**Hand-over after the customer visit: long-range heavy quadcopter**

The customer surveys and supplies remote sites from a van. They want a heavy quadcopter in the 20-inch propeller class, flown by a pilot through a camera. We expect to sell 200 a year at a middle price.

**Flying**
- Payload is 5 kg.
- Without payload it must hover for 1.15 hours. Their recharging plan allows 780 W in hover.
- Routes without payload run to 50 km, out and back.
- With payload, full lift must be at least 1.5 times the total weight, for gusts.
- Ready to fly without payload, it weighs 9 kg at most.

**Fitting in**
- It travels assembled, in a van bay 1.3 m square and 500 mm high.
- The payload rack has four M4 screws on a 112 x 24 mm rectangle, the long side across the aircraft. Rack and load measure 130 x 130 mm and hang 200 mm down. They need 50 mm of air below them on level ground.
- The chargers are for 8-cell lithium packs, 29.6 V nominal.
- The control radio works at 868/915 MHz and the video goggles at 4.9 GHz. Their spare cameras are 19 mm wide with an M2 thread in each side.

**Use**
- It lands on grass and gravel, with the payload on, at up to 0.5 m/s. It may drift as it touches.
- It flies in dry weather up to 35 °C, often in dust.
- The crew must be able to change a motor or a broken arm beside the van with hand tools and no soldering.

**Who makes it**

We are a small aircraft workshop with machine tools, sheet cutting, printers and an assembly bench. Foundries, moulders, platers, circuit-board houses and the usual component dealers are within reach.

# The design

**What the brief asks of the airframe**

1. **Weight and lift.** I budget 7.6 kg without payload: frame 1.7, motors 1.4, packs 4.0, the rest 0.5. With payload that is 12.6 kg, or 31 N a rotor. The drawn parts come nearer 8.2 kg (frame 2.0, the rest 0.8), and the leads, which aren't among them, add about 0.2. Together that raises the loaded sums by about 10% at most. At the 9 kg limit it is 14 kg, and 1.5 times that weight is 206 N, so each rotor must reach 52 N. I design for 58 N.

2. **Landing.** At 0.5 m/s, 12.6 kg carries 1.6 J. Legs that give about 4 mm see 800 N together, so 400 N each. Drift at half a g adds 12.6 x 9.81 / 2 = 62 N sideways, which one leg may take alone.

**Where the masses sit**

3. **Fixed square X.** Rotors stand 445 mm from the centre and 629 mm apart, so the 508 mm discs clear each other by 121 mm. The swept square is 1,137 mm. That fits the bay, so folding joints would add play and gain nothing.

4. **Packs on top, payload below.** The belly is 285.5 mm above ground. A 51 mm pack and its 3 mm pad below it would leave 285.5 - 54 - 200 = 31.5 mm under the load, not 50. On top, the packs stand level with the propellers but clear the discs by about 32 mm in plan, at their lead outlets.

5. **Energy.** Two 8-cell packs of 18.5 Ah in parallel hold 1,095 Wh. Using 82% at 780 W, the hover power at 7.6 kg, gives 1.15 h. Ordinary lithium-ion at about 215 Wh/kg would add 1.1 kg, raise hover power to some 950 W and end at 0.94 h. I take semi-solid packs at 274 Wh/kg.

**Arms that carry thrust and wires**

6. **Round tubes, 30 x 26 mm.** At the holder's mouth the moment is 58 N x 296 mm = 17.2 N m, which gives 15 MPa. A flat arm of the same area, 30 x 5.9 mm, would see 99 MPa.

7. **Phenolic laminate for arm tubes and plates.** An aluminium tube with a 1 mm wall weighs the same and is about five times stiffer. But it dents under a clamp, and a chafed motor lead would make the frame live. I accept the softer arm: about 4 mm of lift at full thrust, taking 7 GPa.

8. **Clamps outside the plates.** Each milled holder reaches along 68 mm of tube and ties both plates together, 40 mm apart. Its cross bolt and two squeeze screws lie beyond the plate edge, so a tube comes out with the body closed.

**Turning a 20-inch propeller without gears**

9. **Motor.** The propeller needs an estimated 0.4 N m at 3,600 rpm in empty hover, 0.7 at 4,600 with payload and 1.3 at 6,200, the controller's limit. A 52 x 15 mm stator at 350 rpm/V gives 1.1 N m continuously and 1.8 at peak. A reducer would allow a smaller motor, but adds wear and dust seals.

10. **Thrust path.** Two M3 screws pass through propeller and bell into the shaft's steel collar. At 1.8 N m each carries 150 N on the 12 mm circle, so the propeller's drive does not rely on the bond between bell and shaft. A retainer takes thrust into the lower of two sealed 6802 bearings. A wave spring preloads both with about 27 N.

11. **Propellers in PA6-GF30.** Half the thrust acting near 178 mm radius bends the root to about 50 MPa. Moulding suits the twist, which would be slow to mill.

**Legs that do not tear the plate**

12. **Two splayed T legs.** Legs under the pods would put 200 N x 296 mm = 59 N m into each arm, more than three times the flight moment. Legs on the body splay 20° and, with their saddles, clear the 130 mm rack by 11 mm a side.

13. **Strut, 20 x 16 mm.** 400 N x sin 20° x 249 mm = 34 N m at the clamp, or 73 MPa. With the drift of step 2 on the same leg it is about 105 MPa. Strut and skid are glass-fibre epoxy tube, which bears roughly 300 MPa. Phenolic tube is softer and would see only 250 N, but it bears roughly 100 MPa, and drifting onto one skid end would use that up. Strut and skid together bend about 4 mm, taking 18 GPa, which is the give assumed in step 2.

14. **Saddle.** The leg brings 400 N x 99 mm = 40 N m to the body. A 30 mm strip of 2.5 mm plate would see nearly 1,300 MPa. So the bracket has an 8 mm aluminium saddle that reaches two screws of each neighbouring arm holder. Drift on the same leg adds 62 N x 288 mm = 18 N m. Half of the 58 N m twists each end of the saddle, where 14.5 x 8 mm sees about 130 MPa in shear. All 400 N on one skid end would bend that section as well, which makes about 240 MPa together, against 276 at yield. The screws between clamp and bracket then pull up to about 2.2 kN, against a proof load of 2.9 kN for an M3 of class 8.8. They also bend the clamp's 3 mm flange, whose stress has still to be worked out.

**Current, heat and radio**

15. **Supply.** The packs give about 55 A with payload and 140 A for seconds. Each has its own 90 A anti-spark plug and a 10 AWG pair to one four-channel speed controller.

16. **Motor leads.** Three 14 AWG wires run down each tube to bullet plugs under the pod's cover.

17. **Cooling.** The speed controller sits on a finned sink over slots in both lower plates. It loses an estimated 16 W with payload. The motors are open, and the bell's spokes pump air through them.

18. **Signals.** The receiver has one level and one upright antenna, so a turn does not blind both. The video whip leans aft. The camera looks out between the front columns.

**Making 200 a year**

- Plates: routed from laminate sheet; outlines can change without a tool.
- Tubes: sawn and drilled in a jig.
- Holders, pods, brackets, clamps, T-seats and heat sink: milled aluminium, with open slits and cutter-sized corners. Casting tools would not pay.
- Columns, shafts, flux rings and end caps: turned. Motor bases and bells: turned, then milled.
- Retainers, washers and propeller discs: laser-cut.
- Propellers and skid caps: moulded, 800 of each a year.
- Antenna and camera holders, bezels and lead guards: printed in PA12.
- Pads: die-cut. Boards: made outside.
- Bought: stators, magnets, bearings, springs, packs, plugs, radio, camera and fasteners.

**Assembly**

1. Bond bearings and stator to each base. Bond and balance each rotor, slide it in and fit the retainer.
2. Build each arm with holder, tube, end cap, pod and motor.
3. Pin and clamp the legs, then screw them to their brackets.
4. Put columns, legs and arms on the middle plate, and join the saddles to the holders.
5. Fit the sink and the speed controller with its leads already soldered, and screw its arming socket to the middle plate. Plug in the motors and close the pods.
6. Fit the other electronics, the top plate and its sockets, then the bottom plate.
7. Test, then fit propellers and packs, and the arming plug last.

**Service**

- Motor: unscrew the arming plug, pull both battery plugs, open the pod cover, pull three plugs, undo the motor plate.
- Arm: unscrew the arming plug, take off the packs, which overhang the rear bolts, and unplug the motor. Free the cross bolt and two squeeze screws, draw the tube off its leads and move the pod to the new tube.

**Check against the brief**

- Payload 5 kg on the M4 rectangle: the fit is met; four press nuts sit in the bottom plate, on 112 x 24 mm. The strength isn't shown: on landing the load pulls with 5 x (9.81 + 800 / 12.6) = 367 N, and the stress in the 2.5 mm plate must be worked out.
- Hover 1.15 h at 780 W: missed on paper, and still to be tested. At 7.6 kg it would only just be met; at 8.4 kg, with the leads, it takes about 910 W and falls to about 0.99 h. Frame and fittings must lose at least 0.9 of their 2.8 kg, which is not cheap but also makes up for the extra lead plugs; the lighter frame's strength must then be checked again.
- 50 km route: to be tested; it needs 51 km/h at hover power, and radio reach must be proved.
- Lift 1.5 times: to be tested; the estimated thrust is 232 N against 131 N, or 1.8, and 1.7 at the mass limit. Full thrust needs 1.3 N m against 1.1 continuous, so it is for gusts only.
- Mass 9 kg: to be weighed; the estimate of 8.4 kg, with the leads, leaves less than a tenth.
- Van bay: met; 1,137 mm square against 1,300, and about 433 mm to the whip's tip against 500.
- Air below the load: met, 85 mm against 50. A flat-topped rack would cover the cooling slots, so four 10 mm spacers, and M4 screws 10 mm longer, must come in the box; they leave 75 mm, but aren't in the model yet.
- Chargers, radio, goggles and camera: met; 8 cells at 29.6 V, 868/915 MHz, 4.9 GHz, and M2 screws in cheeks 19 mm apart.
- Landing at 0.5 m/s: to be drop-tested. Level and without drift the strut sees 73 MPa, against roughly 300. Drift on one leg raises that to about 105, and all 400 N on one skid end to about 121. Both at once, as when drifting onto gravel, make about 142. The saddle is then nearer its limit than the strut, at about 240 MPa against 276, so the drop test must include that case. The skids end 131 mm fore and aft of the middle, so half a g of drift tips the aircraft if its centre of mass is above 131 / 0.5 = 262 mm. Without payload it is at about 330 mm, so the skids must reach about 170 mm each way. That raises the stresses when one skid end takes all the load, so those sums must be done again.
- Field repair without soldering: met for a motor, but missed when a broken arm has cut its leads, which are soldered to the speed controller. They need a second set of bullet plugs, about 30 g, inside the tube's inner end, so that they come out through the holder with the body closed; room and slack for that have to be worked out.
- Dust and 35 °C: to be tested. The bearings are sealed, but the motors are open.
- Middle price: not costed; parts and labour at 200 a year must be added up first.

Other trade-offs: the arm's first bending mode is near 25 Hz, so rotors pass through it on spool-up and the gyro filters need tuning. Nylon blades flex, so thrust must be measured. There is no master switch: the crew pulls two plugs. These sit between the propellers, so a red arming plug under the left rear of the middle plate, below the discs, is unscrewed first. It cuts the 12 V supply of the speed controller's gate drivers, and so all four motors. It screws on, since losing it in flight would stop them too. A thread can still shake loose, so the crew checks it by hand before each flight, and its hold is still to be tested. That can't stop it loosening in flight, so it also needs a catch.

The model that follows doesn't have the weight saving, the extra lead plugs, the longer skids, the rack's spacers and screws or the arming plug's catch yet. I hold back its release until all are in and the open sums above are done.

design.py (build123d, millimetres) builds the pieces and their assembly, and ends with product, the parts list, where each made piece names the folder of its shop programs. Its other words: bodies: what moves as one, the first standing still; joins: how the copies of a body hold; joints: a tree, each at 0 in the pose drawn; cables: drawn only; order: each copy with the way it comes from, and how far; show: about six seconds of the product at work; carries: the load of its use; yearly: how many are made in a year; spec: the ratings, loads, sizes and flows of such a product; drives: what moves each axis; tools: tool points with their payload; balances: it walks, flies, swims or balances. Part 1 of 3:

FILE: design.py
"""Long-range heavy quadcopter, 20-inch class: true X, direct drive, fixed T legs. The nose points to -y."""

import functools
import math

from build123d import *


# ---------------------------------------------------------------- Standard parts
PITCH = {2: 0.4, 2.5: 0.45, 3: 0.5, 4: 0.7}
CLEAR = {2: 2.2, 2.5: 2.7, 3: 3.2, 4: 4.3}  # ISO 273, close
SOCKET_HEAD = {2: (3.8, 1.5), 2.5: (4.5, 2), 3: (5.5, 2.5)}  # ISO 4762: head, key
BUTTON_HEAD = {3: (5.7, 1.65, 2), 4: (7.6, 2.2, 2.5)}  # ISO 7380: head, height, key
NUT_AF, NUT_H, LOCK_NUT_H, M3_WASHER = 5.5, 2.4, 4, (7, 3.2, 0.5)
PRESS_NUT, PRESS_NUT_SHANK, PRESS_NUT_HOLE = (8.7, 2), (6.48, 1.5), 6.4  # M4 broaching nut for laminates: diameter, height; its knurled shank as fitted
BEARING_ID, BEARING_OD, BEARING_W, BEARING_RACE = 15, 24, 5, 17.9  # 6802
BALL_ROW_D, BALL_D = 19, 2
CORNER_R = 3.2  # inside corners of milled outlines

# ---------------------------------------------------------------- Body
PLATE_T, BAY_H, Z_BELLY = 2.5, 40, 288
Z_BAY = Z_BELLY + PLATE_T
Z_ARM = Z_BAY + BAY_H / 2
Z_ROOF = Z_BAY + BAY_H
Z_DECK = Z_ROOF + PLATE_T
PLATE_FRONT, PLATE_REAR, PLATE_SIDE, PLATE_TAB = 129, 141, 105, 111  # 270 x 222 overall
PLATE_DIAGONAL = 179  # x + y along the edges that face the arms
TAIL_HALF, TAIL_CHAMFER, PLATE_CORNER_R = 52, 6, 2
LEG_TAB_HALF, COLUMN_TAB_HALF = 20, 6
NOTCH_W, NOTCH_L = 18, 14  # clears the camera's view
TIE_HOLE_D, TIE_HOLES = 8.4, [(97, 51), (51, 97)]
SPARE_HOLES = [(101, 61), (101, -61), (49, -120), (27, -120)]
ARROW_Y, BELLY_ARROW_Y, ARROW_L, ARROW_W, ARROW_STEM = -87, -100, 12, 11, 4
TAIL_MARK_Y, TAIL_MARK_D = 92, 8
PLUG_HATCH, PLUG_HATCH_Y = (44, 24), -56  # under the stack's plug
AIR_SLOT, AIR_SLOT_X = (12, 44), (-26, 0, 26)  # let air through both lower plates to the heat sink
BOTTOM_SIZE, BOTTOM_CHAMFER = 151, 22
PAYLOAD_PATTERN, PAYLOAD_NUT_ROOM, HEAD_RELIEF_D = (112, 24), 10, 7  # four M4 press nuts in the bottom plate
COLUMN_D, COLUMN_THREAD, COLUMN_CHAMFER = 5, 7, 0.2
FRONT_COLUMN, SIDE_COLUMN, REAR_COLUMN = (18, -125), (106, 0), (10, 136)
COLUMNS = [(s * x, y) for x, y in (FRONT_COLUMN, SIDE_COLUMN, REAR_COLUMN) for s in (1, -1)]

# ---------------------------------------------------------------- Arms: x runs outward from the centre
ROTOR_R = 445
# name, direction of the arm, direction of the blades, hand (1 = anticlockwise from above)
ROTORS = [("front right", 225, 120, -1), ("front left", 315, 67, 1), ("rear left", 45, 120, -1), ("rear right", 135, 60, 1)]
TUBE_D, TUBE_WALL, TUBE_L, TUBE_START = 30, 2, 330, 73
SLEEVE_D, LOCK_SEAT_D, LOCK_SEAT_Z = 34, 7, 16.6
HOLDER_POSTS, HOLDER_POST_Y, HOLDER_POST_D = (84, 103, 122), 18, 7
HOLDER_HALF, HOLDER_FACE, HOLDER_END, HOLDER_LOCK = 17.5, 126, 149, 140
HOLDER_WINDOW = (13, 27)
HOLDER_THREAD = 6.5
HOLDER_EAR = (133, HOLDER_END)
HOLDER_EAR_OUT, HOLDER_EAR_T, HOLDER_EAR_R = 24.5, 11, 2.6
HOLDER_EAR_SCREWS, HOLDER_EAR_Y = (137, 145), 21
SLIT, SLIT_SAW_D, HOLDER_SLIT_ROOT = 1, 32, 14
LEAD_IN, TUBE_PLAY = 0.5, 0.1  # a slit clamp's screws take up the play
HOLDER_BORE = TUBE_D + TUBE_PLAY

# ---------------------------------------------------------------- Pods: origin where rotor axis and arm axis cross
POD_BOTTOM, POD_TOP, POD_HALF, POD_NOSE, POD_NOSE_HALF = -9.5, 6.5, 26, 39, 21
POD_POSTS, POD_POST_Y, POD_POST_D, POD_THREAD = (-36, 26.5), 24.5, 6, 6.5
POD_BACK = POD_POSTS[0] - POD_POST_D / 2
POD_POCKET = [(-36, 17), (-29, 24), (19, 24), (29, 16), (35.5, 6)]
POD_POCKET_R = 5.5
VENT_W, VENT_PITCH, VENT_X, VENT_RUN, VENT_SAW_D, VENT_DEPTH = 2.5, 4.5, -2.5, 24, 25, 2.6
WIRE_HOLE_D, WIRE_HOLE_Z = 12, -1.5
CLAMP_START, CLAMP_GAP, CLAMP_HALF, CLAMP_LOCK = -77.5, 1, 17.3, -70
CLAMP_EARS, CLAMP_EAR_Y, CLAMP_EAR_D, CLAMP_CORNER_R = (-71, -55), 20, 6, 2.6
POD_LUG_T, POD_LUG_R, CAP_LUG_T, CAP_LUG_R, CAP_END = 6, 4.2, 5, 2, -39.5
CHEVRONS, CHEVRON_HALF, CHEVRON_RISE, CHEVRON_W, CHEVRON_EYE = (-64, -57, -50), 6, 3.5, 1.5, 2
END_CAP_T, END_CAP_SPIGOT, END_CAP_PLAY = 3, 4, 0.2
SHAFT_RELIEF_D, LEAD_SLOT, LEAD_SLOT_W = 12, (-35, -13), 13
GUARD_X, GUARD_W, GUARD_H = (-37.5, -28.5), 15, (1.5, 5)
BULLET_D, BULLET_PIN, BULLET_SOCKET_L, BULLET_PLUG_L, BULLET_GRIP = 6, (4, 9), 16, 8, 0.04  # sleeved 4 mm bullet connectors
BULLET_X, BULLET_Y, BULLET_Z = -3, (-10, -3, 4), POD_BOTTOM + BULLET_D / 2
MOTOR_PLATE_T = 3  # the tips of the motor's screws stay inside its base, 2 under the coils
Z_MOTOR = POD_TOP + MOTOR_PLATE_T

# ---------------------------------------------------------------- Motor 5215: origin in the middle of its seat
MOTOR_PATTERN = 30  # four M4
BASE_D, BASE_T, BASE_CHAMFER, BASE_NOTCH_W = 56, 5.5, 1.5, 14
BASE_STEP_D, BASE_TUBE_D, BASE_H, BASE_WEB_D = 31, 28, 24, 22
BASE_WINDOW_R, BASE_WINDOW_W, BASE_WINDOW_ARC = 21, 7, 36
LOWER_BEARING_Z, UPPER_BEARING_Z = 3, BASE_H - BEARING_W
STATOR_D, STATOR_H, STATOR_Z, SLOTS = 52, 15, 9, 24
YOKE_D, TOOTH_W, SHOE_T, SLOT_OPENING = 33, 2.2, 1.2, 1.6
COIL_R, COIL_W, COIL_HEAD = (17, 24.3), (4, 5.8), 2
POLES, AIR_GAP, MAGNET_W, BOND = 28, 0.4, 4.8, 0.05
RING_D, RING_BORE, RING_Z, RING_TOP = 61, 57, 6, 27.5
SKIRT_BORE, SKIRT_Z = 55, 24.2  # the bell's spigot in the flux ring
GROOVES, GROOVE_PITCH, GROOVE_W, GROOVE_DEPTH, GROOVE_Z = 9, 2, 0.8, 0.25, 8.5
BELL_Z, BELL_RIM_Z, BELL_CONE_D, BELL_HUB_D, BELL_NECK_Z, BELL_TOP = 27, 28.5, 57, 22, 34, 36
SPOKES, SPOKE_W, WINDOW_IN, WINDOW_OUT, WINDOW_R = 4, 2.4, 13, 27.3, 1.7
BROAD_SPOKE_ROOT, BROAD_SPOKE_ANGLE = 9, 17  # the broad spokes are wedges that open from this radius
COLLAR_D, COLLAR_TOP, COLLAR_ROOM, COLLAR_THREAD = 18, 33, 19, 4.5  # the propeller's screws clamp the bell on this collar
PILOT_D, PILOT_PLAY, PILOT_TOP, TIP_D, SHAFT_TOP, SHAFT_THREAD, SHAFT_ROOT = 6, 0.03, 41.5, 4, 43, 8, 0.6
SEAT_D, JOURNAL_D = BEARING_OD + 0.03, BEARING_ID - 0.012  # bonded, since a press fit lets go in hot aluminium; and g5, which slides through the inner rings
# The wave spring preloads both bearings with 27 N, and springs back from flat when the rotor is pushed down; thrust goes through the retainer, not through the spring
WAVE_D, WAVE_BORE, WAVE_T, WAVES, WAVE_FREE, WAVE_FITTED = 17.8, 15.2, 0.3, 3, 0.9, 0.45
COLLAR_Z = BASE_H + WAVE_FITTED
RETAINER_D, RETAINER_T = 17.5, 1.5

# ---------------------------------------------------------------- Propeller 20 x 5.5
PROP_PITCH, HUB_D, HUB_T, PROP_SCREWS = 140, 24, 5, 12
WASHER_T, DISC_T, DISC_D, DISC_SPARE, DISC_SPARE_D = 1, 1.5, 23, 16, 3.2
Z_PROP = BELL_TOP + WASHER_T
# radius, leading edge, trailing edge, height of the leading edge, thickness, share of full pitch and aerofoil
BLADE = [(0, 13.5, 13.5, 2.5, 4.6, 0), (11, 13.5, 13.5, 2.5, 4.6, 0), (22, 13.5, 13, 2.6, 4.5, 0.03), (33, 14.5, 12.5, 3, 4.4, 0.17),
         (45, 16.5, 15.5, 3.4, 4.2, 0.5), (60, 18.5, 21, 3.6, 3.9, 0.85), (78, 20, 24.5, 3.6, 3.6, 1), (100, 20.5, 24.5, 3.5, 3.3, 1),
         (128, 20, 22, 3.3, 2.9, 1), (158, 18.5, 18.3, 3, 2.5, 1), (188, 16.3, 14, 2.7, 2.1, 1), (214, 13.7, 10.2, 2.4, 1.8, 1),
         (232, 11.2, 7.6, 2.2, 1.5, 1), (243, 9, 6, 2, 1.3, 1), (250, 6, 5, 1.7, 1.2, 1), (254, 1.5, 4.4, 1.3, 1, 1)]
# control points of the section, as (share of the chord, share of the thickness)
HUB_SECTION = [(0, 0), (0.01, 1.07), (0.1, 1.07), (0.9, 1.07), (0.99, 1.07), (1, 0)]
AEROFOIL = [(0, 0), (0.01, 1.2), (0.2, 1.3), (0.55, 0.9), (0.85, 0.4), (1, 0)]
CAMBER, ARCH = 0.035, [0, 0.05, 1.15, 1.6, 0.8, 0]  # hollow of the face, as a share of the chord, and its control points
HUB_LAND, EDGE_LAND, BACK_SHARE = 1.6, 0.7, 0.85

# ---------------------------------------------------------------- Legs: z runs up the strut from the skid's axis
SPLAY, SKID_X, LEG_D, LEG_WALL, LEG_L = 20, 193, 20, 2, 250
LEG_BORE = LEG_D + TUBE_PLAY
TEE_RING_BORE, TEE_SOCKET_BORE = LEG_D + 0.05, LEG_D + 0.25  # the jaws hinge under the skid and close three to four times as far at the strut, so both are gripped
FOOT_D, FOOT_L, FOOT_END, FOOT_R, FOOT_GRIP = 30, 25, 6, 1.5, 0.4
TEE_W, TEE_RING_W, TEE_SOCKET_W, TEE_R, TEE_STEP, TEE_TOP = 25, 16, 24, 9, 7, 35
TEE_BOLT_Z, STRUT_START, TEE_PIN_Z = 13.5, 17, 27
PIN_D, PIN_L, PIN_WALL, PIN_SLOT, PIN_GRIP = 3, 24, 0.6, 0.4, 0.04  # ISO 8752, as fitted
LEG_CLAMP_D, LEG_CLAMP_L, LEG_FLANGE, LEG_FLANGE_T, LEG_FLANGE_R, LEG_PATTERN = 24, 22, 30, 3, 3, 22
LEG_STOP_T, LEG_STOP_D, LEG_PIN_Z, LEG_FLANGE_HOLE = 4, 16, -11, 3.4  # the flange's holes leave room for the slit to close
LEG_EAR_OUT, LEG_EAR_T, LEG_EAR_X, LEG_EAR_SCREWS = 20, 12, -16, (-18.5, -11)
LEG_TOP = STRUT_START + LEG_L + LEG_STOP_T
BRACKET_H = (Z_BELLY - FOOT_D / 2) / math.cos(math.radians(SPLAY)) - LEG_TOP
BRACKET_X = SKID_X - (LEG_TOP + BRACKET_H) * math.sin(math.radians(SPLAY))
BRACKET_POCKET, BRACKET_PATTERN, BRACKET_THREAD, BRACKET_NOTCH = (18, 10), (18, 21), 6.2, (7, 2.5)
# The bracket's saddle lies under the middle plate and ends on two screws of each neighbouring arm holder, which take the landing into both plates
SADDLE_T, SADDLE_R, WEDGE_X, WEDGE_H = 8, 4.2, (84, 114), 25
SADDLE = [(104, LEG_FLANGE / 2), (91, 45), (91, 58), (106, 73), (99, 80), (76.5, 66)]
SADDLE_TIP, SADDLE_TIP_T = 117, 4  # from here outward along the arm, the saddle is thinner

# ---------------------------------------------------------------- Packs and straps
PACK_W, PACK_L, PACK_H, PACK_R, PACK_X, PACK_Y, SLEEVE_T = 90, 197, 51, 4, 65, 2.5, 0.8
PACK_WINDOW, PACK_REAR_WINDOW = (70, 32, 11), (62, 38, 15)
PACK_SNOUT = [(84, 33, 20, 42), (98, 34.5, 22.5, 36), (113, 39, 11, 16)]  # y, x, width, height of the lead outlet
PAD_T, PAD_X, PAD_HALF, PAD_CHAMFER, PAD_R = 3, (26, 100), 80, 26, 3
Z_PACK = Z_DECK + PAD_T + PACK_H / 2
STRAP_W, STRAP_T, STRAP_Y, STRAP_SLOT = 25, 1.2, (-26, 30), (3.5, 27)
STRAP_SLOT_X = PACK_X - PACK_W / 2 - STRAP_SLOT[0] / 2 + 0.5
BUCKLE_X, BUCKLE_W, BUCKLE_L, BUCKLE_WIRE = 39, 13, 29, 2.4
SOCKET_AT, SOCKET_L, SOCKET_W, SOCKET_H, SOCKET_SCREWS = (29, 122), 44, 16, 10, 35  # XT90 panel socket
SOCKET_BEZEL_T, SOCKET_BEZEL_PLAY = 7, 0.5
SOCKET_FLANGE_T = 4  # lies under the deck, which lifts off the sockets and their leads
XT_BODY, XT_NOSE, XT_POLES, XT_PLUG_H, XT_TAIL, XT_GRIP = (22, 10.4), (18.4, 7.6, 9), 11, 18, 9.5, 0.04  # XT90
XT_COLLAR, XT_LEAD_HOLE = (9, 2.5), 6.5
BALANCE_PLUG, BALANCE_AT = (5, 23, 8), (7, 78)  # JST XH, 9 ways

# ---------------------------------------------------------------- Electronics
STACK_PATTERN, BOARD_R = 30.5, 4  # standard M3 stack
ESC_W, ESC_L, ESC_T = 86, 110, 2
PHASE_PAD_X, PHASE_ROWS, PHASE_HOLE = 36.5, (6, 18, 30), 2.4
BATTERY_PAD_X, BATTERY_PAD_Y, BATTERY_HOLE = (8.5, 17), 42, 4
SINK_L, SINK_BASE, FIN_H, FIN_T, FIN_GAP, SINK_RIB, SINK_BOSS_D, SINK_BOSS_H = 72, 2, 7.5, 1.4, 3.2, 8, 7, 2.7
GAP_PAD_T, GAP_PAD_HOLE, GAP_PAD_R = 3, 8, 2  # pressed down to the bosses' height
FC_SIZE, FC_T, FC_HOLE = 50, 1.6, 4
FC_PLUG_X = {"esc": 0, "camera": 10, "video": 8, "radio": -8}
GROMMET_D, GROMMET_BORE, GROMMET_FLANGES, GROMMET_SQUEEZE = 6.5, 3.1, (5.5, 2.2), 0.1  # the lock nuts squeeze both flanges by a tenth
Z_SINK = Z_BAY + FIN_H + SINK_BASE
Z_ESC = Z_SINK + SINK_BOSS_H
Z_FC = Z_ESC + ESC_T + NUT_H + GROMMET_FLANGES[0] * (1 - GROMMET_SQUEEZE)
Z_STACK_WASHER = Z_FC + FC_T + GROMMET_FLANGES[1] * (1 - GROMMET_SQUEEZE)
VTX_SIZE, VTX_H, VTX_Y, VTX_PATTERN = 30, 11, 94, 20  # standard M2 pattern
FAN_SIZE, FAN_H, FAN_HUB_D, FAN_BLADES = 25, 6, 11, 7
RECEIVER, RECEIVER_AT = (18, 26, 5), (-32, 112)
ARMING_AT, ARMING_D, ARMING_PITCH, ARMING_THREAD = TIE_HOLES[1], 8, 1, 10  # M8 x 1 panel socket in the left rear tie hole
ARMING_FLANGE, ARMING_TAIL, ARMING_NUT, ARMING_PLUG = (11, 2), (7, 8), (10, 2), (12, 16)
ARMING_SOCKET_L = ARMING_THREAD - PLATE_T - ARMING_NUT[1] + 1

# ---------------------------------------------------------------- Camera and antennas
CAMERA_SIZE, CAMERA_Y, LENS_D, LENS_L, CAMERA_PIVOT = 19, -107, 14, 10, -109  # 19 mm micro camera
MOUNT_D, MOUNT_BORE, MOUNT_H, MOUNT_MOUTH, CHEEK_T = 8.4, 5.3, BAY_H - 0.3, 3.4, 2
LOW_MOUNT_H, PRONG_X, PRONG_W, PRONG_L, LEVEL_ANTENNA_Y = 7, 13, 4, 25, 21
PRONG_MOUTH, PRONG_SLIT = 3.2, (7, 1.5)
T_LENGTH, T_WIRE, T_TIP, T_BODY, T_STEM = 136, 1.4, (2.8, 16), (4, 32), (3.4, 8)
CLIP_BORE, CLIP_MOUTH, CLIP_D, CLIP_H, CLIP_SPINE_D = 4.2, 3.4, 6.4, 11, 4.6
STEM_ROOM, STEM_SEAT_W, STEM_SEAT_L = 4, 7, 17  # the antenna's stem keeps it from sliding through its clips
UPRIGHT_ANTENNA_AT = (-24, 17, 35.5)
WHIP_ANGLE, WHIP_ROOT, WHIP_BOSS_D, WHIP_BOSS_L, WHIP_WALL, WHIP_BOSS_BORE = 36, (0, 6, 26), 13, 36, 3, 9.8
WHIP_WINDOW, WHIP_WINDOW_Z = (14, 4), -15
SMA_D, SMA_PITCH, SMA_THREAD, SMA_FLANGE_T, SMA_NUT_T, SMA_AF, SMA_PLUG_L = 6.35, 0.7, 10, 2, 2, 8, 9  # SMA, 1/4-36
WHIP_L, WHIP_D, WHIP_BOOT, WHIP_CAP = 150, 3.6, (5.6, 18), (16, 15)

UP = (Align.CENTER, Align.CENTER, Align.MIN)
DOWN = (Align.CENTER, Align.CENTER, Align.MAX)


# ================================================================ Shared features
def both_sides(points):
    return [(s * x, y) for x, y in points for s in (1, -1)]


def square(x, y=None):
    return [(a * x / 2, b * (y or x) / 2) for a in (1, -1) for b in (1, -1)]


def turned(x, y, angle):
    c, s = math.cos(math.radians(angle)), math.sin(math.radians(angle))
    return (x * c - y * s, x * s + y * c)


def holder_holes(posts=HOLDER_POSTS):
    return [turned(x, s * HOLDER_POST_Y, r[1]) for r in ROTORS for x in posts for s in (1, -1)]


def sink(d, depth):
    """A round hole down from the current locations."""
    Cylinder(d / 2, depth, align=DOWN, mode=Mode.SUBTRACT)


def drill_depth(size, thread):
    return round(thread + 3 * PITCH[size], 1)


def tapped(size, thread):
    """A blind thread, with its core hole three pitches deeper."""
    sink(size, thread)
    sink(size - PITCH[size], drill_depth(size, thread))


def lathe_profile(points):
    """The half section of a round piece, from (diameter, z) corners."""
    with BuildSketch(Plane.XZ) as s:
        Polygon(*[(d / 2, z) for d, z in points], align=None)
    return s.sketch


def corners_at(sketch, y, x0, x1):
    """The corners of an outline that lie on the lines +y and -y, between x0 and x1."""
    return [v for v in sketch.vertices() if abs(abs(v.Y) - y) < 1e-4 and x0 < v.X < x1]


def on_circle(sketch, d):
    return [v for v in sketch.vertices() if abs(math.hypot(v.X, v.Y) - d / 2) < 1e-4]


# ================================================================ Body
def plate_outline(tab_half):
    step = PLATE_TAB - PLATE_SIDE
    corner = PLATE_DIAGONAL - PLATE_SIDE
    half = [(PLATE_DIAGONAL - PLATE_FRONT, -PLATE_FRONT), (PLATE_SIDE, -corner), (PLATE_SIDE, -tab_half - step), (PLATE_TAB, -tab_half),
            (PLATE_TAB, tab_half), (PLATE_SIDE, tab_half + step), (PLATE_SIDE, corner), (TAIL_HALF, PLATE_DIAGONAL - TAIL_HALF),
            (TAIL_HALF, PLATE_REAR - TAIL_CHAMFER), (TAIL_HALF - TAIL_CHAMFER, PLATE_REAR)]
    with BuildSketch() as s:
        Polygon(*half, *[(-x, y) for x, y in reversed(half)], align=None)
        fillet(s.vertices(), PLATE_CORNER_R)
    return s.sketch


SOCKET_HOLES = both_sides([(SOCKET_AT[0] + s * SOCKET_SCREWS / 2, SOCKET_AT[1]) for s in (1, -1)])
BRACKET_HOLES = both_sides([(BRACKET_X + x, y) for x, y in square(*BRACKET_PATTERN)])
VTX_HOLES = [(x, VTX_Y + y) for x, y in square(VTX_PATTERN)]
SADDLE_SCREWS = [(x, s * y) for post in HOLDER_POSTS[1:] for x, y in [turned(post, -HOLDER_POST_Y, 45)] for s in (1, -1)]
BELLY_HOLES = [(x, y) for x, y in holder_holes(HOLDER_POSTS[1:]) if abs(x) < abs(y)]


def arrow():
    """Marks the nose."""
    with BuildSketch() as s:
        half = [(ARROW_W / 2 + 1, 0), (ARROW_STEM / 2, 0), (ARROW_STEM / 2, ARROW_L / 2)]
        Polygon((0, -ARROW_L / 2 - 1), *half, *[(-x, y) for x, y in reversed(half)], align=None)
        fillet([v for v in s.vertices() if abs(v.Y) > 1 or abs(v.X) > ARROW_STEM], 1.1)
    return s.sketch


def air_slots():
    with Locations(*[(x, 0) for x in AIR_SLOT_X]):
        RectangleRounded(*AIR_SLOT, 5, mode=Mode.SUBTRACT)


def make_top_plate():
    mark = arrow()
    with BuildPart() as p:
        with BuildSketch():
            add(plate_outline(COLUMN_TAB_HALF))
            with Locations(*holder_holes(), *COLUMNS, *SOCKET_HOLES, *both_sides(SPARE_HOLES[2:])):
                Circle(CLEAR[3] / 2, mode=Mode.SUBTRACT)
            with Locations(*[(x, ARROW_Y + y) for x, y in square(VTX_PATTERN) + square(STACK_PATTERN)]):
                Circle(CLEAR[2] / 2, mode=Mode.SUBTRACT)
            with Locations(*both_sides([(STRAP_SLOT_X, y) for y in STRAP_Y])):
                RectangleRounded(*STRAP_SLOT, 1.1, mode=Mode.SUBTRACT)
            with Locations(*both_sides([SOCKET_AT])):
                RectangleRounded(XT_BODY[0] + 1, XT_BODY[1] + 1, PLATE_CORNER_R, mode=Mode.SUBTRACT)
            with Locations((0, TAIL_MARK_Y)):
                Circle(TAIL_MARK_D / 2, mode=Mode.SUBTRACT)
            with Locations((0, ARROW_Y)):
                add(mark, mode=Mode.SUBTRACT)
        extrude(amount=PLATE_T)
    return p.part


def make_middle_plate():
    mark = arrow()
    with BuildPart() as p:
        with BuildSketch():
            add(plate_outline(LEG_TAB_HALF))
            with Locations((0, -PLATE_FRONT)):
                RectangleRounded(NOTCH_W, 2 * NOTCH_L, PLATE_CORNER_R, mode=Mode.SUBTRACT)
            with Locations(*holder_holes(), *COLUMNS, *BRACKET_HOLES, *square(STACK_PATTERN), *both_sides(SPARE_HOLES)):
                Circle(CLEAR[3] / 2, mode=Mode.SUBTRACT)
            with Locations(*VTX_HOLES):
                Circle(CLEAR[2] / 2, mode=Mode.SUBTRACT)
            with Locations(*[q for x, y in TIE_HOLES for q in square(2 * x, 2 * y)]):
                Circle(TIE_HOLE_D / 2, mode=Mode.SUBTRACT)
            with Locations(*square(*PAYLOAD_PATTERN)):
                Circle(PAYLOAD_NUT_ROOM / 2, mode=Mode.SUBTRACT)
            with Locations((0, PLUG_HATCH_Y)):
                RectangleRounded(*PLUG_HATCH, 5, mode=Mode.SUBTRACT)
            air_slots()
            with Locations((0, BELLY_ARROW_Y)):
                add(mark, mode=Mode.SUBTRACT)
        extrude(amount=PLATE_T)
    return p.part


def make_bottom_plate():
    with BuildPart() as p:
        with BuildSketch() as s:
            Rectangle(BOTTOM_SIZE, BOTTOM_SIZE)
            chamfer(s.vertices(), BOTTOM_CHAMFER)
            fillet(s.vertices(), PLATE_CORNER_R)
            with Locations(*holder_holes(HOLDER_POSTS[:1])):
                Circle(CLEAR[3] / 2, mode=Mode.SUBTRACT)
            with Locations(*square(STACK_PATTERN)):
                Circle(HEAD_RELIEF_D / 2, mode=Mode.SUBTRACT)
            with Locations(*square(*PAYLOAD_PATTERN)):
                Circle(PRESS_NUT_HOLE / 2, mode=Mode.SUBTRACT)
            air_slots()
        extrude(amount=PLATE_T)
    return p.part


def make_column():
    with BuildPart() as p:
        Cylinder(COLUMN_D / 2, BAY_H, align=UP)
        chamfer(p.edges().filter_by(GeomType.CIRCLE), COLUMN_CHAMFER)
        with Locations(Pos(0, 0, BAY_H), Rot(180, 0, 0)):
            tapped(3, COLUMN_THREAD)
    return p.part


# ================================================================ Arms and pods
def holder_plan():
    with BuildSketch() as s:
        with Locations((HOLDER_POSTS[0], 0)):
            Rectangle(HOLDER_END - HOLDER_POSTS[0], 2 * HOLDER_HALF, align=(Align.MIN, Align.CENTER))
            Rectangle(HOLDER_POST_D / 2, 2 * HOLDER_POST_Y, align=(Align.MAX, Align.CENTER))
        with Locations(*[(x, s * HOLDER_POST_Y) for x in HOLDER_POSTS for s in (1, -1)]):
            Circle(HOLDER_POST_D / 2)
        with Locations((HOLDER_EAR[0], 0)):
            RectangleRounded(HOLDER_EAR[1] - HOLDER_EAR[0], HOLDER_EAR_OUT, 2.5, align=(Align.MIN, Align.MIN))
        fillet(corners_at(s, HOLDER_HALF, HOLDER_POSTS[0], HOLDER_EAR[0] + 1), CORNER_R)
    return s.sketch


def make_arm_holder():
    """Lies between the plates; it is the same either way up, so the ear can face to either side."""
    with BuildPart() as p:
        with BuildSketch(Plane.YZ.offset(HOLDER_FACE)) as nose:
            Circle(SLEEVE_D / 2)
            Rectangle(HOLDER_EAR_OUT + 1, HOLDER_EAR_T, align=(Align.MIN, Align.CENTER))
            fillet([v for v in on_circle(nose, SLEEVE_D) if v.X > 0], HOLDER_EAR_R)
        extrude(amount=HOLDER_END - HOLDER_FACE)
        Box(HOLDER_FACE, 2 * BAY_H, BAY_H, align=(Align.MIN, Align.CENTER, Align.CENTER))
        extrude(holder_plan(), BAY_H, both=True, mode=Mode.INTERSECT)
        with Locations(Pos(HOLDER_END, 0, 0) * Rot(0, 90, 0)):
            sink(HOLDER_BORE, HOLDER_END)
            Cone(HOLDER_BORE / 2, HOLDER_BORE / 2 + LEAD_IN, LEAD_IN, align=DOWN, mode=Mode.SUBTRACT)
        with BuildSketch():
            with Locations(*[((a + b) / 2, 0) for a, b in zip(HOLDER_POSTS, HOLDER_POSTS[1:])]):
                RectangleRounded(*HOLDER_WINDOW, 4.2)
        extrude(amount=BAY_H, both=True, mode=Mode.SUBTRACT)
        with Locations(Rot(0, 0, 0), Rot(180, 0, 0)):
            with Locations(*[(x, s * HOLDER_POST_Y, BAY_H / 2) for x in HOLDER_POSTS for s in (1, -1)]):
                tapped(3, HOLDER_THREAD)
            with Locations((HOLDER_LOCK, 0, SLEEVE_D)):
                sink(LOCK_SEAT_D, SLEEVE_D - LOCK_SEAT_Z)
                sink(CLEAR[3], SLEEVE_D)
        with Locations(*[(x, HOLDER_EAR_Y, SLEEVE_D / 2) for x in HOLDER_EAR_SCREWS]):
            sink(CLEAR[2.5], SLEEVE_D / 2)
            sink(2.5, SLEEVE_D)
        with BuildSketch():
            with Locations((HOLDER_LOCK + SLIT_SAW_D / 2, HOLDER_SLIT_ROOT + SLIT_SAW_D / 2)):
                SlotCenterToCenter(SLIT_SAW_D, SLIT_SAW_D)
        extrude(amount=SLIT / 2, both=True, mode=Mode.SUBTRACT)
    return p.part


TUBE_HOLES = (HOLDER_LOCK - TUBE_START, ROTOR_R + CLAMP_LOCK - TUBE_START)


def make_arm_tube():
    with BuildPart() as p:
        with BuildSketch(Plane.YZ):
            Circle(TUBE_D / 2)
            Circle(TUBE_D / 2 - TUBE_WALL, mode=Mode.SUBTRACT)
        extrude(amount=TUBE_L)
        with Locations(*[(x, 0, TUBE_D) for x in TUBE_HOLES]):
            sink(CLEAR[3], 2 * TUBE_D)
    return p.part


END_CAP_D, END_CAP_SPIGOT_D = TUBE_D - END_CAP_PLAY, TUBE_D - 2 * TUBE_WALL - END_CAP_PLAY
END_CAP_OUTSIDE = [(END_CAP_D, 0), (END_CAP_D, END_CAP_T), (END_CAP_SPIGOT_D, END_CAP_T), (END_CAP_SPIGOT_D, END_CAP_T + END_CAP_SPIGOT - LEAD_IN),
                   (END_CAP_SPIGOT_D - 2 * LEAD_IN, END_CAP_T + END_CAP_SPIGOT)]


def make_tube_end_cap():
    with BuildPart() as p:
        revolve(lathe_profile([(WIRE_HOLE_D, 0), *END_CAP_OUTSIDE, (WIRE_HOLE_D, END_CAP_T + END_CAP_SPIGOT)]), Axis.Z)
    return p.part


POD_HOLES = [(x, s * POD_POST_Y) for x in POD_POSTS for s in (1, -1)]
CLAMP_HOLES = [(x, s * CLAMP_EAR_Y) for x in CLAMP_EARS for s in (1, -1)]


def pod_plan():
    front = POD_POSTS[1] + POD_POST_D / 2
    with BuildSketch() as s:
        with BuildLine():
            ThreePointArc((front, -POD_NOSE_HALF), (POD_NOSE, 0), (front, POD_NOSE_HALF))
            Polyline((front, POD_NOSE_HALF), (POD_POSTS[1], POD_NOSE_HALF), (POD_POSTS[1], POD_HALF), (POD_POSTS[0], POD_HALF),
                     (POD_POSTS[0], -POD_HALF), (POD_POSTS[1], -POD_HALF), (POD_POSTS[1], -POD_NOSE_HALF), (front, -POD_NOSE_HALF))
        make_face()
        with Locations(*[(x, 0) for x in POD_POSTS]):
            SlotCenterToCenter(2 * POD_POST_Y, POD_POST_D, rotation=90)
        fillet(corners_at(s, POD_HALF, *POD_POSTS) + corners_at(s, POD_NOSE_HALF, POD_POSTS[1], POD_NOSE), CORNER_R)
    return s.sketch


def clamp_plan(end, rooted=False):
    """The clamp from above; rooted, it blends into a wall at its end."""
    with BuildSketch() as s:
        with Locations((CLAMP_START, 0)):
            Rectangle(end - CLAMP_START, 2 * CLAMP_HALF, align=(Align.MIN, Align.CENTER))
        with Locations(*[(x, 0) for x in CLAMP_EARS]):
            SlotCenterToCenter(2 * CLAMP_EAR_Y, CLAMP_EAR_D, rotation=90)
        if rooted:
            with Locations((end, 0)):
                Rectangle(POD_POST_D, 2 * POD_HALF, align=(Align.MIN, Align.CENTER))
        fillet(corners_at(s, CLAMP_HALF, CLAMP_START + 1, end + (1 if rooted else -1)), CLAMP_CORNER_R)
    return s.sketch


def half_shell(side, lug, radius):
    """The section of one half of the pod's tube clamp, above (1) or below (-1) the arm's axis."""
    with BuildSketch(Plane.YZ.offset(CLAMP_START)) as s:
        Circle(SLEEVE_D / 2)
        Rectangle(2 * CLAMP_EAR_Y + CLAMP_EAR_D + 2, CLAMP_GAP + 2 * lug)
        fillet([v for v in on_circle(s, SLEEVE_D) if abs(v.Y) > 1], radius)
        Circle(TUBE_D / 2, mode=Mode.SUBTRACT)
        with Locations((0, side * (CLAMP_GAP / 2 - SLEEVE_D))):
            Rectangle(2 * SLEEVE_D, 2 * SLEEVE_D, mode=Mode.SUBTRACT)
    return s.sketch


VENT_LEVELS = [(POD_TOP + POD_BOTTOM) / 2 + k * VENT_PITCH for k in (-1, 0, 1)]
VENT_Y = POD_HALF - VENT_DEPTH + VENT_SAW_D / 2


def make_pod_body():
    with BuildPart() as p:
        extrude(half_shell(-1, POD_LUG_T, POD_LUG_R), POD_BACK - CLAMP_START, dir=(1, 0, 0))
        extrude(clamp_plan(POD_BACK, rooted=True), SLEEVE_D, both=True, mode=Mode.INTERSECT)
        with BuildSketch(Plane.XY.offset(POD_BOTTOM)):
            add(pod_plan())
        extrude(amount=POD_TOP - POD_BOTTOM)
        with BuildSketch() as pocket:
            Polygon(*[(x, -y) for x, y in POD_POCKET], *reversed(POD_POCKET), align=None)
            fillet(pocket.vertices(), POD_POCKET_R)
        extrude(amount=SLEEVE_D, both=True, mode=Mode.SUBTRACT)
        with BuildSketch(*[Plane.XY.offset(z) for z in VENT_LEVELS]):
            with Locations((VENT_X, VENT_Y), (VENT_X, -VENT_Y)):
                SlotCenterToCenter(VENT_RUN, VENT_SAW_D)
        extrude(amount=VENT_W / 2, both=True, mode=Mode.SUBTRACT)
        with Locations(Pos(POD_BACK, 0, WIRE_HOLE_Z) * Rot(0, -90, 0)):
            sink(WIRE_HOLE_D, POD_POST_D)
        with Locations(*[(x, y, POD_TOP) for x, y in POD_HOLES]):
            sink(2.5 - PITCH[2.5], POD_TOP - POD_BOTTOM)
            sink(2.5, POD_THREAD)
        with Locations(*[Pos(x, y, POD_BOTTOM) * Rot(180, 0, 0) for x, y in POD_HOLES]):
            sink(2.5, POD_THREAD)
        with Locations(*CLAMP_HOLES):
            sink(2.5, SLEEVE_D / 2)
        with Locations(Pos(CLAMP_LOCK, 0, -SLEEVE_D) * Rot(180, 0, 0)):
            sink(LOCK_SEAT_D, SLEEVE_D - LOCK_SEAT_Z)
            sink(CLEAR[3], SLEEVE_D)
    return p.part


def chevron(x):
    return [(x, -CHEVRON_HALF), (x + CHEVRON_RISE, 0), (x, CHEVRON_HALF)]


def make_pod_cap():
    with BuildPart() as p:
        extrude(half_shell(1, CAP_LUG_T, CAP_LUG_R), CAP_END - CLAMP_START, dir=(1, 0, 0))
        extrude(clamp_plan(CAP_END), SLEEVE_D, both=True, mode=Mode.INTERSECT)
        with Locations(*[(x, y, SLEEVE_D) for x, y in CLAMP_HOLES]):
            sink(CLEAR[2.5], SLEEVE_D)
        with Locations((CLAMP_LOCK, 0, SLEEVE_D)):
            sink(LOCK_SEAT_D, SLEEVE_D - LOCK_SEAT_Z)
            sink(CLEAR[3], SLEEVE_D)
        with BuildSketch():
            for x in CHEVRONS:
                left, apex, right = chevron(x)
                for end in (left, right):
                    SlotCenterPoint((Vector(end) + Vector(apex)) / 2, end, CHEVRON_W)
                with Locations(left, right):
                    Circle(CHEVRON_EYE / 2)
        extrude(amount=SLEEVE_D, mode=Mode.SUBTRACT)
    return p.part


def make_motor_plate():
    with BuildPart() as p:
        with BuildSketch():
            add(pod_plan())
            Circle(SHAFT_RELIEF_D / 2, mode=Mode.SUBTRACT)
            with Locations(*POD_HOLES):
                Circle(CLEAR[2.5] / 2, mode=Mode.SUBTRACT)
            with Locations(*square(MOTOR_PATTERN)):
                Circle(CLEAR[4] / 2, mode=Mode.SUBTRACT)
            with Locations((sum(LEAD_SLOT) / 2, 0)):
                RectangleRounded(LEAD_SLOT[1] - LEAD_SLOT[0], LEAD_SLOT_W, PLATE_CORNER_R, mode=Mode.SUBTRACT)
        extrude(amount=MOTOR_PLATE_T)
    return p.part


def make_pod_cover():
    with BuildPart() as p:
        with BuildSketch():
            add(pod_plan())
            with Locations(*POD_HOLES):
                Circle(CLEAR[2.5] / 2, mode=Mode.SUBTRACT)
        extrude(amount=PLATE_T)
    return p.part


def make_lead_guard():
    """Closes the end of the slot through which the motor's leads are fed."""
    with BuildPart() as p:
        with BuildSketch(Plane.XZ):
            Polygon((GUARD_X[0], 0), (GUARD_X[1], 0), (GUARD_X[1], GUARD_H[1]), (GUARD_X[1] - 3, GUARD_H[1]), (GUARD_X[0], GUARD_H[0]), align=None)
        extrude(amount=GUARD_W / 2, both=True)
        with BuildSketch():
            with Locations((LEAD_SLOT[0] + 0.2, 0)):
                RectangleRounded(GUARD_X[1] - LEAD_SLOT[0] - 0.5, LEAD_SLOT_W - 0.4, PLATE_CORNER_R, align=(Align.MIN, Align.CENTER))
        extrude(amount=-2)
    return p.part


def make_motor_socket():
    with BuildPart() as p:
        Cylinder(BULLET_D / 2, BULLET_SOCKET_L, align=DOWN)
        sink(*BULLET_PIN)
    return p.part


def make_motor_plug():
    with BuildPart() as p:
        Cylinder(BULLET_D / 2, BULLET_PLUG_L, align=UP)
        Cylinder((BULLET_PIN[0] + BULLET_GRIP) / 2, BULLET_PIN[1], align=DOWN)
        chamfer(p.edges().sort_by(Axis.Z)[0], LEAD_IN)
    return p.part


# ================================================================ Motor
BASE_OUTSIDE = [(BASE_D - 1, 0), (BASE_D, 0.5), (BASE_D, BASE_T - BASE_CHAMFER), (BASE_D - 2 * BASE_CHAMFER, BASE_T), (BASE_STEP_D, BASE_T),
                (BASE_STEP_D, STATOR_Z), (BASE_TUBE_D - BOND, STATOR_Z), (BASE_TUBE_D - BOND, BASE_H - LEAD_IN), (BASE_TUBE_D - BOND - 2 * LEAD_IN, BASE_H)]
BASE_UPPER_SEAT = [(SEAT_D + 0.6, BASE_H), (SEAT_D, BASE_H - 0.3), (SEAT_D, UPPER_BEARING_Z), (BASE_WEB_D, UPPER_BEARING_Z)]
BASE_LOWER_SEAT = [(BASE_WEB_D, LOWER_BEARING_Z + BEARING_W), (SEAT_D, LOWER_BEARING_Z + BEARING_W), (SEAT_D, LEAD_IN), (SEAT_D + 2 * LEAD_IN, 0)]


def make_motor_base():
    """Its four windows are open at the rim, where the cooling air comes in."""
    with BuildPart() as p:
        revolve(lathe_profile(BASE_OUTSIDE + BASE_UPPER_SEAT + BASE_LOWER_SEAT), Axis.Z)
        with BuildSketch():
            for angle in range(0, 360, 90):
                SlotArc(Edge.make_circle(BASE_WINDOW_R, start_angle=-BASE_WINDOW_ARC / 2, end_angle=BASE_WINDOW_ARC / 2), BASE_WINDOW_W, rotation=angle)
            with PolarLocations(BASE_WINDOW_R, 4):
                Rectangle(BASE_D / 2, BASE_NOTCH_W, align=(Align.MIN, Align.CENTER))
        extrude(amount=BASE_T, mode=Mode.SUBTRACT)
        with Locations(*[(x, y, BASE_T) for x, y in square(MOTOR_PATTERN)]):
            sink(4, BASE_T)
    return p.part


def make_stator_core():
    with BuildPart() as p:
        with BuildSketch(Plane.XY.offset(STATOR_Z)):
            Circle(STATOR_D / 2)
            Circle(STATOR_D / 2 - SHOE_T, mode=Mode.SUBTRACT)
            with PolarLocations(STATOR_D / 2, SLOTS, 180 / SLOTS):
                Rectangle(4 * SHOE_T, SLOT_OPENING, mode=Mode.SUBTRACT)
            with PolarLocations(0, SLOTS):
                Rectangle(STATOR_D / 2 - SHOE_T / 2, TOOTH_W, align=(Align.MIN, Align.CENTER))
            Circle(YOKE_D / 2)
            Circle(BASE_TUBE_D / 2, mode=Mode.SUBTRACT)
        extrude(amount=STATOR_H)
    return p.part


def make_winding():
    """A coil on each tooth, and the ring of wire that links them."""
    middle = STATOR_Z + STATOR_H / 2
    with BuildPart() as coil:
        for r, w in zip(COIL_R, COIL_W):
            with BuildSketch(Plane.YZ.offset(r)):
                with Locations((0, middle)):
                    SlotOverall(STATOR_H + 2 * COIL_HEAD, w, rotation=90)
        loft()
        with Locations((0, 0, middle)):
            Box(STATOR_D, TOOTH_W, STATOR_H, mode=Mode.SUBTRACT)
    with BuildPart() as p:
        with PolarLocations(0, SLOTS):
            add(coil.part)
        low, high = STATOR_Z - COIL_HEAD + 0.4, STATOR_Z - 0.3
        revolve(lathe_profile([(2 * COIL_R[0] - 1, low), (2 * COIL_R[0] + 2, low), (2 * COIL_R[0] + 2, high), (2 * COIL_R[0] - 1, high)]), Axis.Z)
    return p.part


def make_magnet_set():
    """Arc magnets of alternating poles in their film of resin."""
    with BuildPart() as p:
        with BuildSketch(Plane.XY.offset(STATOR_Z)):
            Circle((RING_BORE - BOND) / 2)
            Circle(STATOR_D / 2 + AIR_GAP, mode=Mode.SUBTRACT)
            with PolarLocations(RING_BORE / 2 - 0.4, POLES):
                Rectangle(3, math.pi * RING_BORE / POLES - MAGNET_W, align=(Align.MAX, Align.CENTER), mode=Mode.SUBTRACT)
        extrude(amount=STATOR_H)
    return p.part


GROOVE_LEVELS = [GROOVE_Z + k * GROOVE_PITCH for k in range(GROOVES)]
RING_INSIDE = [(RING_BORE + 0.6, RING_TOP), (RING_BORE, RING_TOP - 0.3), (RING_BORE, RING_Z)]


def make_flux_ring():
    with BuildPart() as p:
        revolve(lathe_profile([(RING_D, RING_Z), (RING_D, RING_TOP), *RING_INSIDE]), Axis.Z)
        with BuildSketch(Plane.XZ):
            with Locations(*[(RING_D / 2, z) for z in GROOVE_LEVELS]):
                Rectangle(2 * GROOVE_DEPTH, GROOVE_W, align=(Align.CENTER, Align.MIN))
        revolve(axis=Axis.Z, mode=Mode.SUBTRACT)
    return p.part


BELL_SPIGOT_D = RING_BORE - BOND
BELL_UNDERSIDE = [(SKIRT_BORE, BELL_Z), (SKIRT_BORE, SKIRT_Z), (BELL_SPIGOT_D, SKIRT_Z), (BELL_SPIGOT_D, RING_TOP), (RING_D, RING_TOP)]
BELL_CROWN = [(RING_D, BELL_RIM_Z - 0.4), (RING_D - 0.8, BELL_RIM_Z), (BELL_CONE_D, BELL_RIM_Z), (BELL_HUB_D, BELL_NECK_Z), (BELL_HUB_D, BELL_TOP)]
BELL_MOUTH = SHAFT_ROOT + 0.2
BELL_SEAT = [(PILOT_D, COLLAR_TOP + BELL_MOUTH), (PILOT_D + 2 * BELL_MOUTH, COLLAR_TOP), (COLLAR_ROOM, COLLAR_TOP), (COLLAR_ROOM, BELL_Z)]
PROP_HOLES = [(PROP_SCREWS / 2, 0), (-PROP_SCREWS / 2, 0)]

def make_bell():
    """Thin and broad spokes alternate, and pump air through the windings."""
    with BuildSketch() as windows:
        Circle(WINDOW_OUT)
        Circle(WINDOW_IN, mode=Mode.SUBTRACT)
        with PolarLocations(0, SPOKES):
            Rectangle(RING_D, SPOKE_W, align=(Align.MIN, Align.CENTER), mode=Mode.SUBTRACT)
        with PolarLocations(BROAD_SPOKE_ROOT, SPOKES, 180 / SPOKES):
            Polygon((0, 0), turned(WINDOW_OUT, 0, -BROAD_SPOKE_ANGLE), turned(WINDOW_OUT, 0, BROAD_SPOKE_ANGLE), align=None, mode=Mode.SUBTRACT)
        fillet(windows.vertices(), WINDOW_R)
    with BuildPart() as p:
        revolve(lathe_profile([*BELL_SEAT, *BELL_UNDERSIDE, *BELL_CROWN, (PILOT_D, BELL_TOP)]), Axis.Z)
        extrude(windows.sketch, BELL_TOP, mode=Mode.SUBTRACT)
        with Locations(*[(x, y, BELL_TOP) for x, y in PROP_HOLES]):
            sink(CLEAR[3], BELL_TOP)
    return p.part


STUD_D = PILOT_D - PILOT_PLAY
SHAFT_JOURNAL = [(JOURNAL_D - 2 * LEAD_IN, LOWER_BEARING_Z), (JOURNAL_D, LOWER_BEARING_Z + LEAD_IN), (JOURNAL_D, COLLAR_Z), (COLLAR_D, COLLAR_Z)]
SHAFT_STUD = [(COLLAR_D, COLLAR_TOP), (STUD_D + 2 * SHAFT_ROOT, COLLAR_TOP), (STUD_D, COLLAR_TOP + SHAFT_ROOT), (STUD_D, PILOT_TOP - 1), (TIP_D, PILOT_TOP),
              (TIP_D, SHAFT_TOP - LEAD_IN), (TIP_D - 2 * LEAD_IN, SHAFT_TOP)]


def make_motor_shaft():
    with BuildPart() as p:
        revolve(lathe_profile([(0, LOWER_BEARING_Z), *SHAFT_JOURNAL, *SHAFT_STUD, (0, SHAFT_TOP)]), Axis.Z)
        with Locations(Pos(0, 0, LOWER_BEARING_Z) * Rot(180, 0, 0)):
            tapped(4, SHAFT_THREAD)
        with Locations(*[(x, y, COLLAR_TOP) for x, y in PROP_HOLES]):
            tapped(3, COLLAR_THREAD)
    return p.part


def ring(outside, bore, height):
    with BuildPart() as p:
        with BuildSketch():
            Circle(outside / 2)
            Circle(bore / 2, mode=Mode.SUBTRACT)
        extrude(amount=height)
    return p.part


def make_retainer():
    return ring(RETAINER_D, CLEAR[4], RETAINER_T)


def make_wave_spring():
    return ring(WAVE_D, WAVE_BORE, WAVE_FITTED)


def make_bearing_outer_ring():
    with BuildPart() as p:
        add(ring(BEARING_OD, BEARING_RACE + 0.2, BEARING_W))
        with Locations((0, 0, (BEARING_W - BALL_D) / 2)):
            add(ring(BEARING_OD, BALL_ROW_D - BALL_D, BALL_D))
    return p.part


def make_bearing_inner_ring():
    with BuildPart() as p:
        add(ring(BEARING_RACE, BEARING_ID, BEARING_W))
        with Locations((0, 0, (BEARING_W - BALL_D - 0.1) / 2)):
            add(ring(BEARING_OD, BALL_ROW_D - BALL_D - 0.2, BALL_D + 0.1), mode=Mode.SUBTRACT)
    return p.part


# ================================================================ Propellers
def blade_section(row, end, hand):
    """One section of the blade on the +x (end 1) or -x side. Both edges end in a narrow land."""
    r, lead, trail, z_lead, thick, share = row
    drop = (lead + trail) * math.tan(share * math.atan2(PROP_PITCH, 2 * math.pi * r))
    mix = lambda hub, blade: hub + (blade - hub) * share
    land, back = mix(HUB_LAND, EDGE_LAND), mix(0.5, BACK_SHARE)
    shape = [(mix(a[0], b[0]), mix(a[1], b[1]), share * CAMBER * (lead + trail) * c) for a, b, c in zip(HUB_SECTION, AEROFOIL, ARCH)]
    sides = [sorted((Vector(end * r, end * hand * (lead - s * (lead + trail)), z_lead - s * drop + rise + way * (land / 2 + part * h * (thick - land))) for s, h, rise in shape),
                    key=lambda v: v.Y) for way, part in ((1, back), (-1, 1 - back))]
    top, bottom = sides
    return Face(Wire([Edge.make_bezier(*top), Edge.make_line(top[-1], bottom[-1]), Edge.make_bezier(*bottom[::-1]), Edge.make_line(bottom[0], top[0])]))


@functools.cache
def propeller_blank(hand):
    sections = [blade_section(row, -1, hand) for row in BLADE[:0:-1]] + [blade_section(row, 1, hand) for row in BLADE]
    with BuildPart() as p:
        loft(sections)
        Cylinder(HUB_D / 2, HUB_T, align=UP)
    return p.part


def propeller(hand):
    blank = propeller_blank(hand)
    with BuildPart() as p:
        add(blank)
        with Locations((0, 0, HUB_T)):
            sink(PILOT_D, HUB_T)
            with Locations(*PROP_HOLES):
                sink(CLEAR[3], HUB_T)
    return p.part


def make_propeller_ccw():
    return propeller(1)


def make_propeller_cw():
    return propeller(-1)


DISC_SPARE_HOLES = [(0, DISC_SPARE / 2), (0, -DISC_SPARE / 2)]


def hub_disc(thickness, bore, spare):
    with BuildPart() as p:
        with BuildSketch():
            Circle(DISC_D / 2)
            Circle(bore / 2, mode=Mode.SUBTRACT)
            with Locations(*PROP_HOLES):
                Circle(CLEAR[3] / 2, mode=Mode.SUBTRACT)
            if spare:
                with Locations(*spare):
                    Circle(DISC_SPARE_D / 2, mode=Mode.SUBTRACT)
        extrude(amount=thickness)
    return p.part


def make_propeller_washer():
    return hub_disc(WASHER_T, PILOT_D, [])


def make_propeller_disc():
    return hub_disc(DISC_T, CLEAR[TIP_D], DISC_SPARE_HOLES)


# ================================================================ Landing gear
BRACKET_FACE = Pos(BRACKET_X, 0, 0) * Rot(0, -SPLAY, 0) * Pos(0, 0, -BRACKET_H)


def make_leg_bracket():
    """A wedge that sets the leg's splay, on a saddle; x runs outward from the aircraft's centre. The notch clears the screw of the side column."""
    with BuildPart() as p:
        with BuildSketch() as saddle:
            half = [(WEDGE_X[1], LEG_FLANGE / 2), *SADDLE]
            Polygon(*half, *[(x, -y) for x, y in reversed(half)], align=None)
            fillet(saddle.vertices(), SADDLE_R)
        extrude(amount=-SADDLE_T)
        with BuildSketch():
            with Locations((sum(WEDGE_X) / 2, 0)):
                RectangleRounded(WEDGE_X[1] - WEDGE_X[0], LEG_FLANGE, SADDLE_R)
        extrude(amount=-WEDGE_H)
        with Locations(*[Rot(0, 0, angle) * Pos(SADDLE_TIP, 0, -SADDLE_TIP_T) for angle in (45, -45)]):
            Box(LEG_FLANGE, 3 * HOLDER_POST_Y, SADDLE_T, align=(Align.MIN, Align.CENTER, Align.MAX), mode=Mode.SUBTRACT)
        with Locations(BRACKET_FACE):
            Box(2 * LEG_FLANGE, LEG_FLANGE, WEDGE_H, align=DOWN, mode=Mode.SUBTRACT)
            with Locations((LEG_FLANGE / 2, 0, 0)):
                Box(LEG_FLANGE, 2 * LEG_FLANGE, 2 * WEDGE_H, align=(Align.MIN, Align.CENTER, Align.CENTER), mode=Mode.SUBTRACT)
            Cylinder(BRACKET_POCKET[0] / 2, BRACKET_POCKET[1], align=UP, mode=Mode.SUBTRACT)
            with Locations(*[Pos(x, y, 0) * Rot(180, 0, 0) for x, y in square(LEG_PATTERN)]):
                tapped(3, BRACKET_THREAD)
        with BuildSketch():
            with Locations((BRACKET_X, 0)):
                RectangleRounded(LEG_FLANGE, BRACKET_NOTCH[0], 3, align=(Align.MIN, Align.CENTER))
        extrude(amount=-BRACKET_NOTCH[1], mode=Mode.SUBTRACT)
        with Locations(*[(BRACKET_X + x, y) for x, y in square(*BRACKET_PATTERN)]):
            tapped(3, BRACKET_THREAD)
        with Locations(*SADDLE_SCREWS):
            sink(CLEAR[3], SADDLE_T)
    return p.part


def make_leg_clamp():
    """Slit from end to end: it is closed on the strut first, and only then screwed to the bracket."""
    with BuildPart() as p:
        with BuildSketch() as flange:
            RectangleRounded(LEG_FLANGE, LEG_FLANGE, LEG_FLANGE_R)
            RectangleRounded(LEG_EAR_OUT, LEG_EAR_T, 1, align=(Align.MAX, Align.CENTER))
            fillet(corners_at(flange, LEG_EAR_T / 2, -LEG_FLANGE / 2 - 1, 0), CORNER_R)
            with Locations(*square(LEG_PATTERN)):
                Circle(LEG_FLANGE_HOLE / 2, mode=Mode.SUBTRACT)
        extrude(amount=-LEG_FLANGE_T)
        with BuildSketch() as sleeve:
            Circle(LEG_CLAMP_D / 2)
            RectangleRounded(LEG_EAR_OUT, LEG_EAR_T, 1, align=(Align.MAX, Align.CENTER))
            fillet([v for v in on_circle(sleeve, LEG_CLAMP_D) if v.X < 0], CORNER_R)
        extrude(amount=-LEG_CLAMP_L)
        sink(LEG_STOP_D, LEG_CLAMP_L)
        with Locations(Pos(0, 0, -LEG_CLAMP_L) * Rot(180, 0, 0)):
            sink(LEG_BORE, LEG_CLAMP_L - LEG_STOP_T)
            Cone(LEG_BORE / 2, LEG_BORE / 2 + LEAD_IN, LEAD_IN, align=DOWN, mode=Mode.SUBTRACT)
        with Locations(*[Pos(LEG_EAR_X, LEG_EAR_T, z) * Rot(-90, 0, 0) for z in LEG_EAR_SCREWS]):
            sink(CLEAR[3], LEG_EAR_T)
            sink(3, 2 * LEG_EAR_T)
        with Locations(Pos(0, LEG_CLAMP_D, LEG_PIN_Z) * Rot(-90, 0, 0)):
            sink(PIN_D, 2 * LEG_CLAMP_D)
        Box(LEG_EAR_OUT, SLIT, LEG_CLAMP_L, align=(Align.MAX, Align.CENTER, Align.MAX), mode=Mode.SUBTRACT)
    return p.part


# Pin holes, as (place along the tube, direction across it); each lies where the landing bends the tube least
STRUT_HOLES = [(TEE_PIN_Z - STRUT_START, (1, 0, 0)), (LEG_L + LEG_STOP_T + LEG_PIN_Z, (0, 1, 0))]
SKID_HOLES = [(LEG_L / 2, (1, 0, 0))]


def leg_tube(holes):
    with BuildPart() as p:
        with BuildSketch():
            Circle(LEG_D / 2)
            Circle(LEG_D / 2 - LEG_WALL, mode=Mode.SUBTRACT)
        extrude(amount=LEG_L)
        with Locations(*[Plane((0, 0, z), z_dir=across).offset(LEG_D).location for z, across in holes]):
            sink(CLEAR[3], 2 * LEG_D)
    return p.part


def make_strut():
    return leg_tube(STRUT_HOLES)


def make_skid():
    return leg_tube(SKID_HOLES)
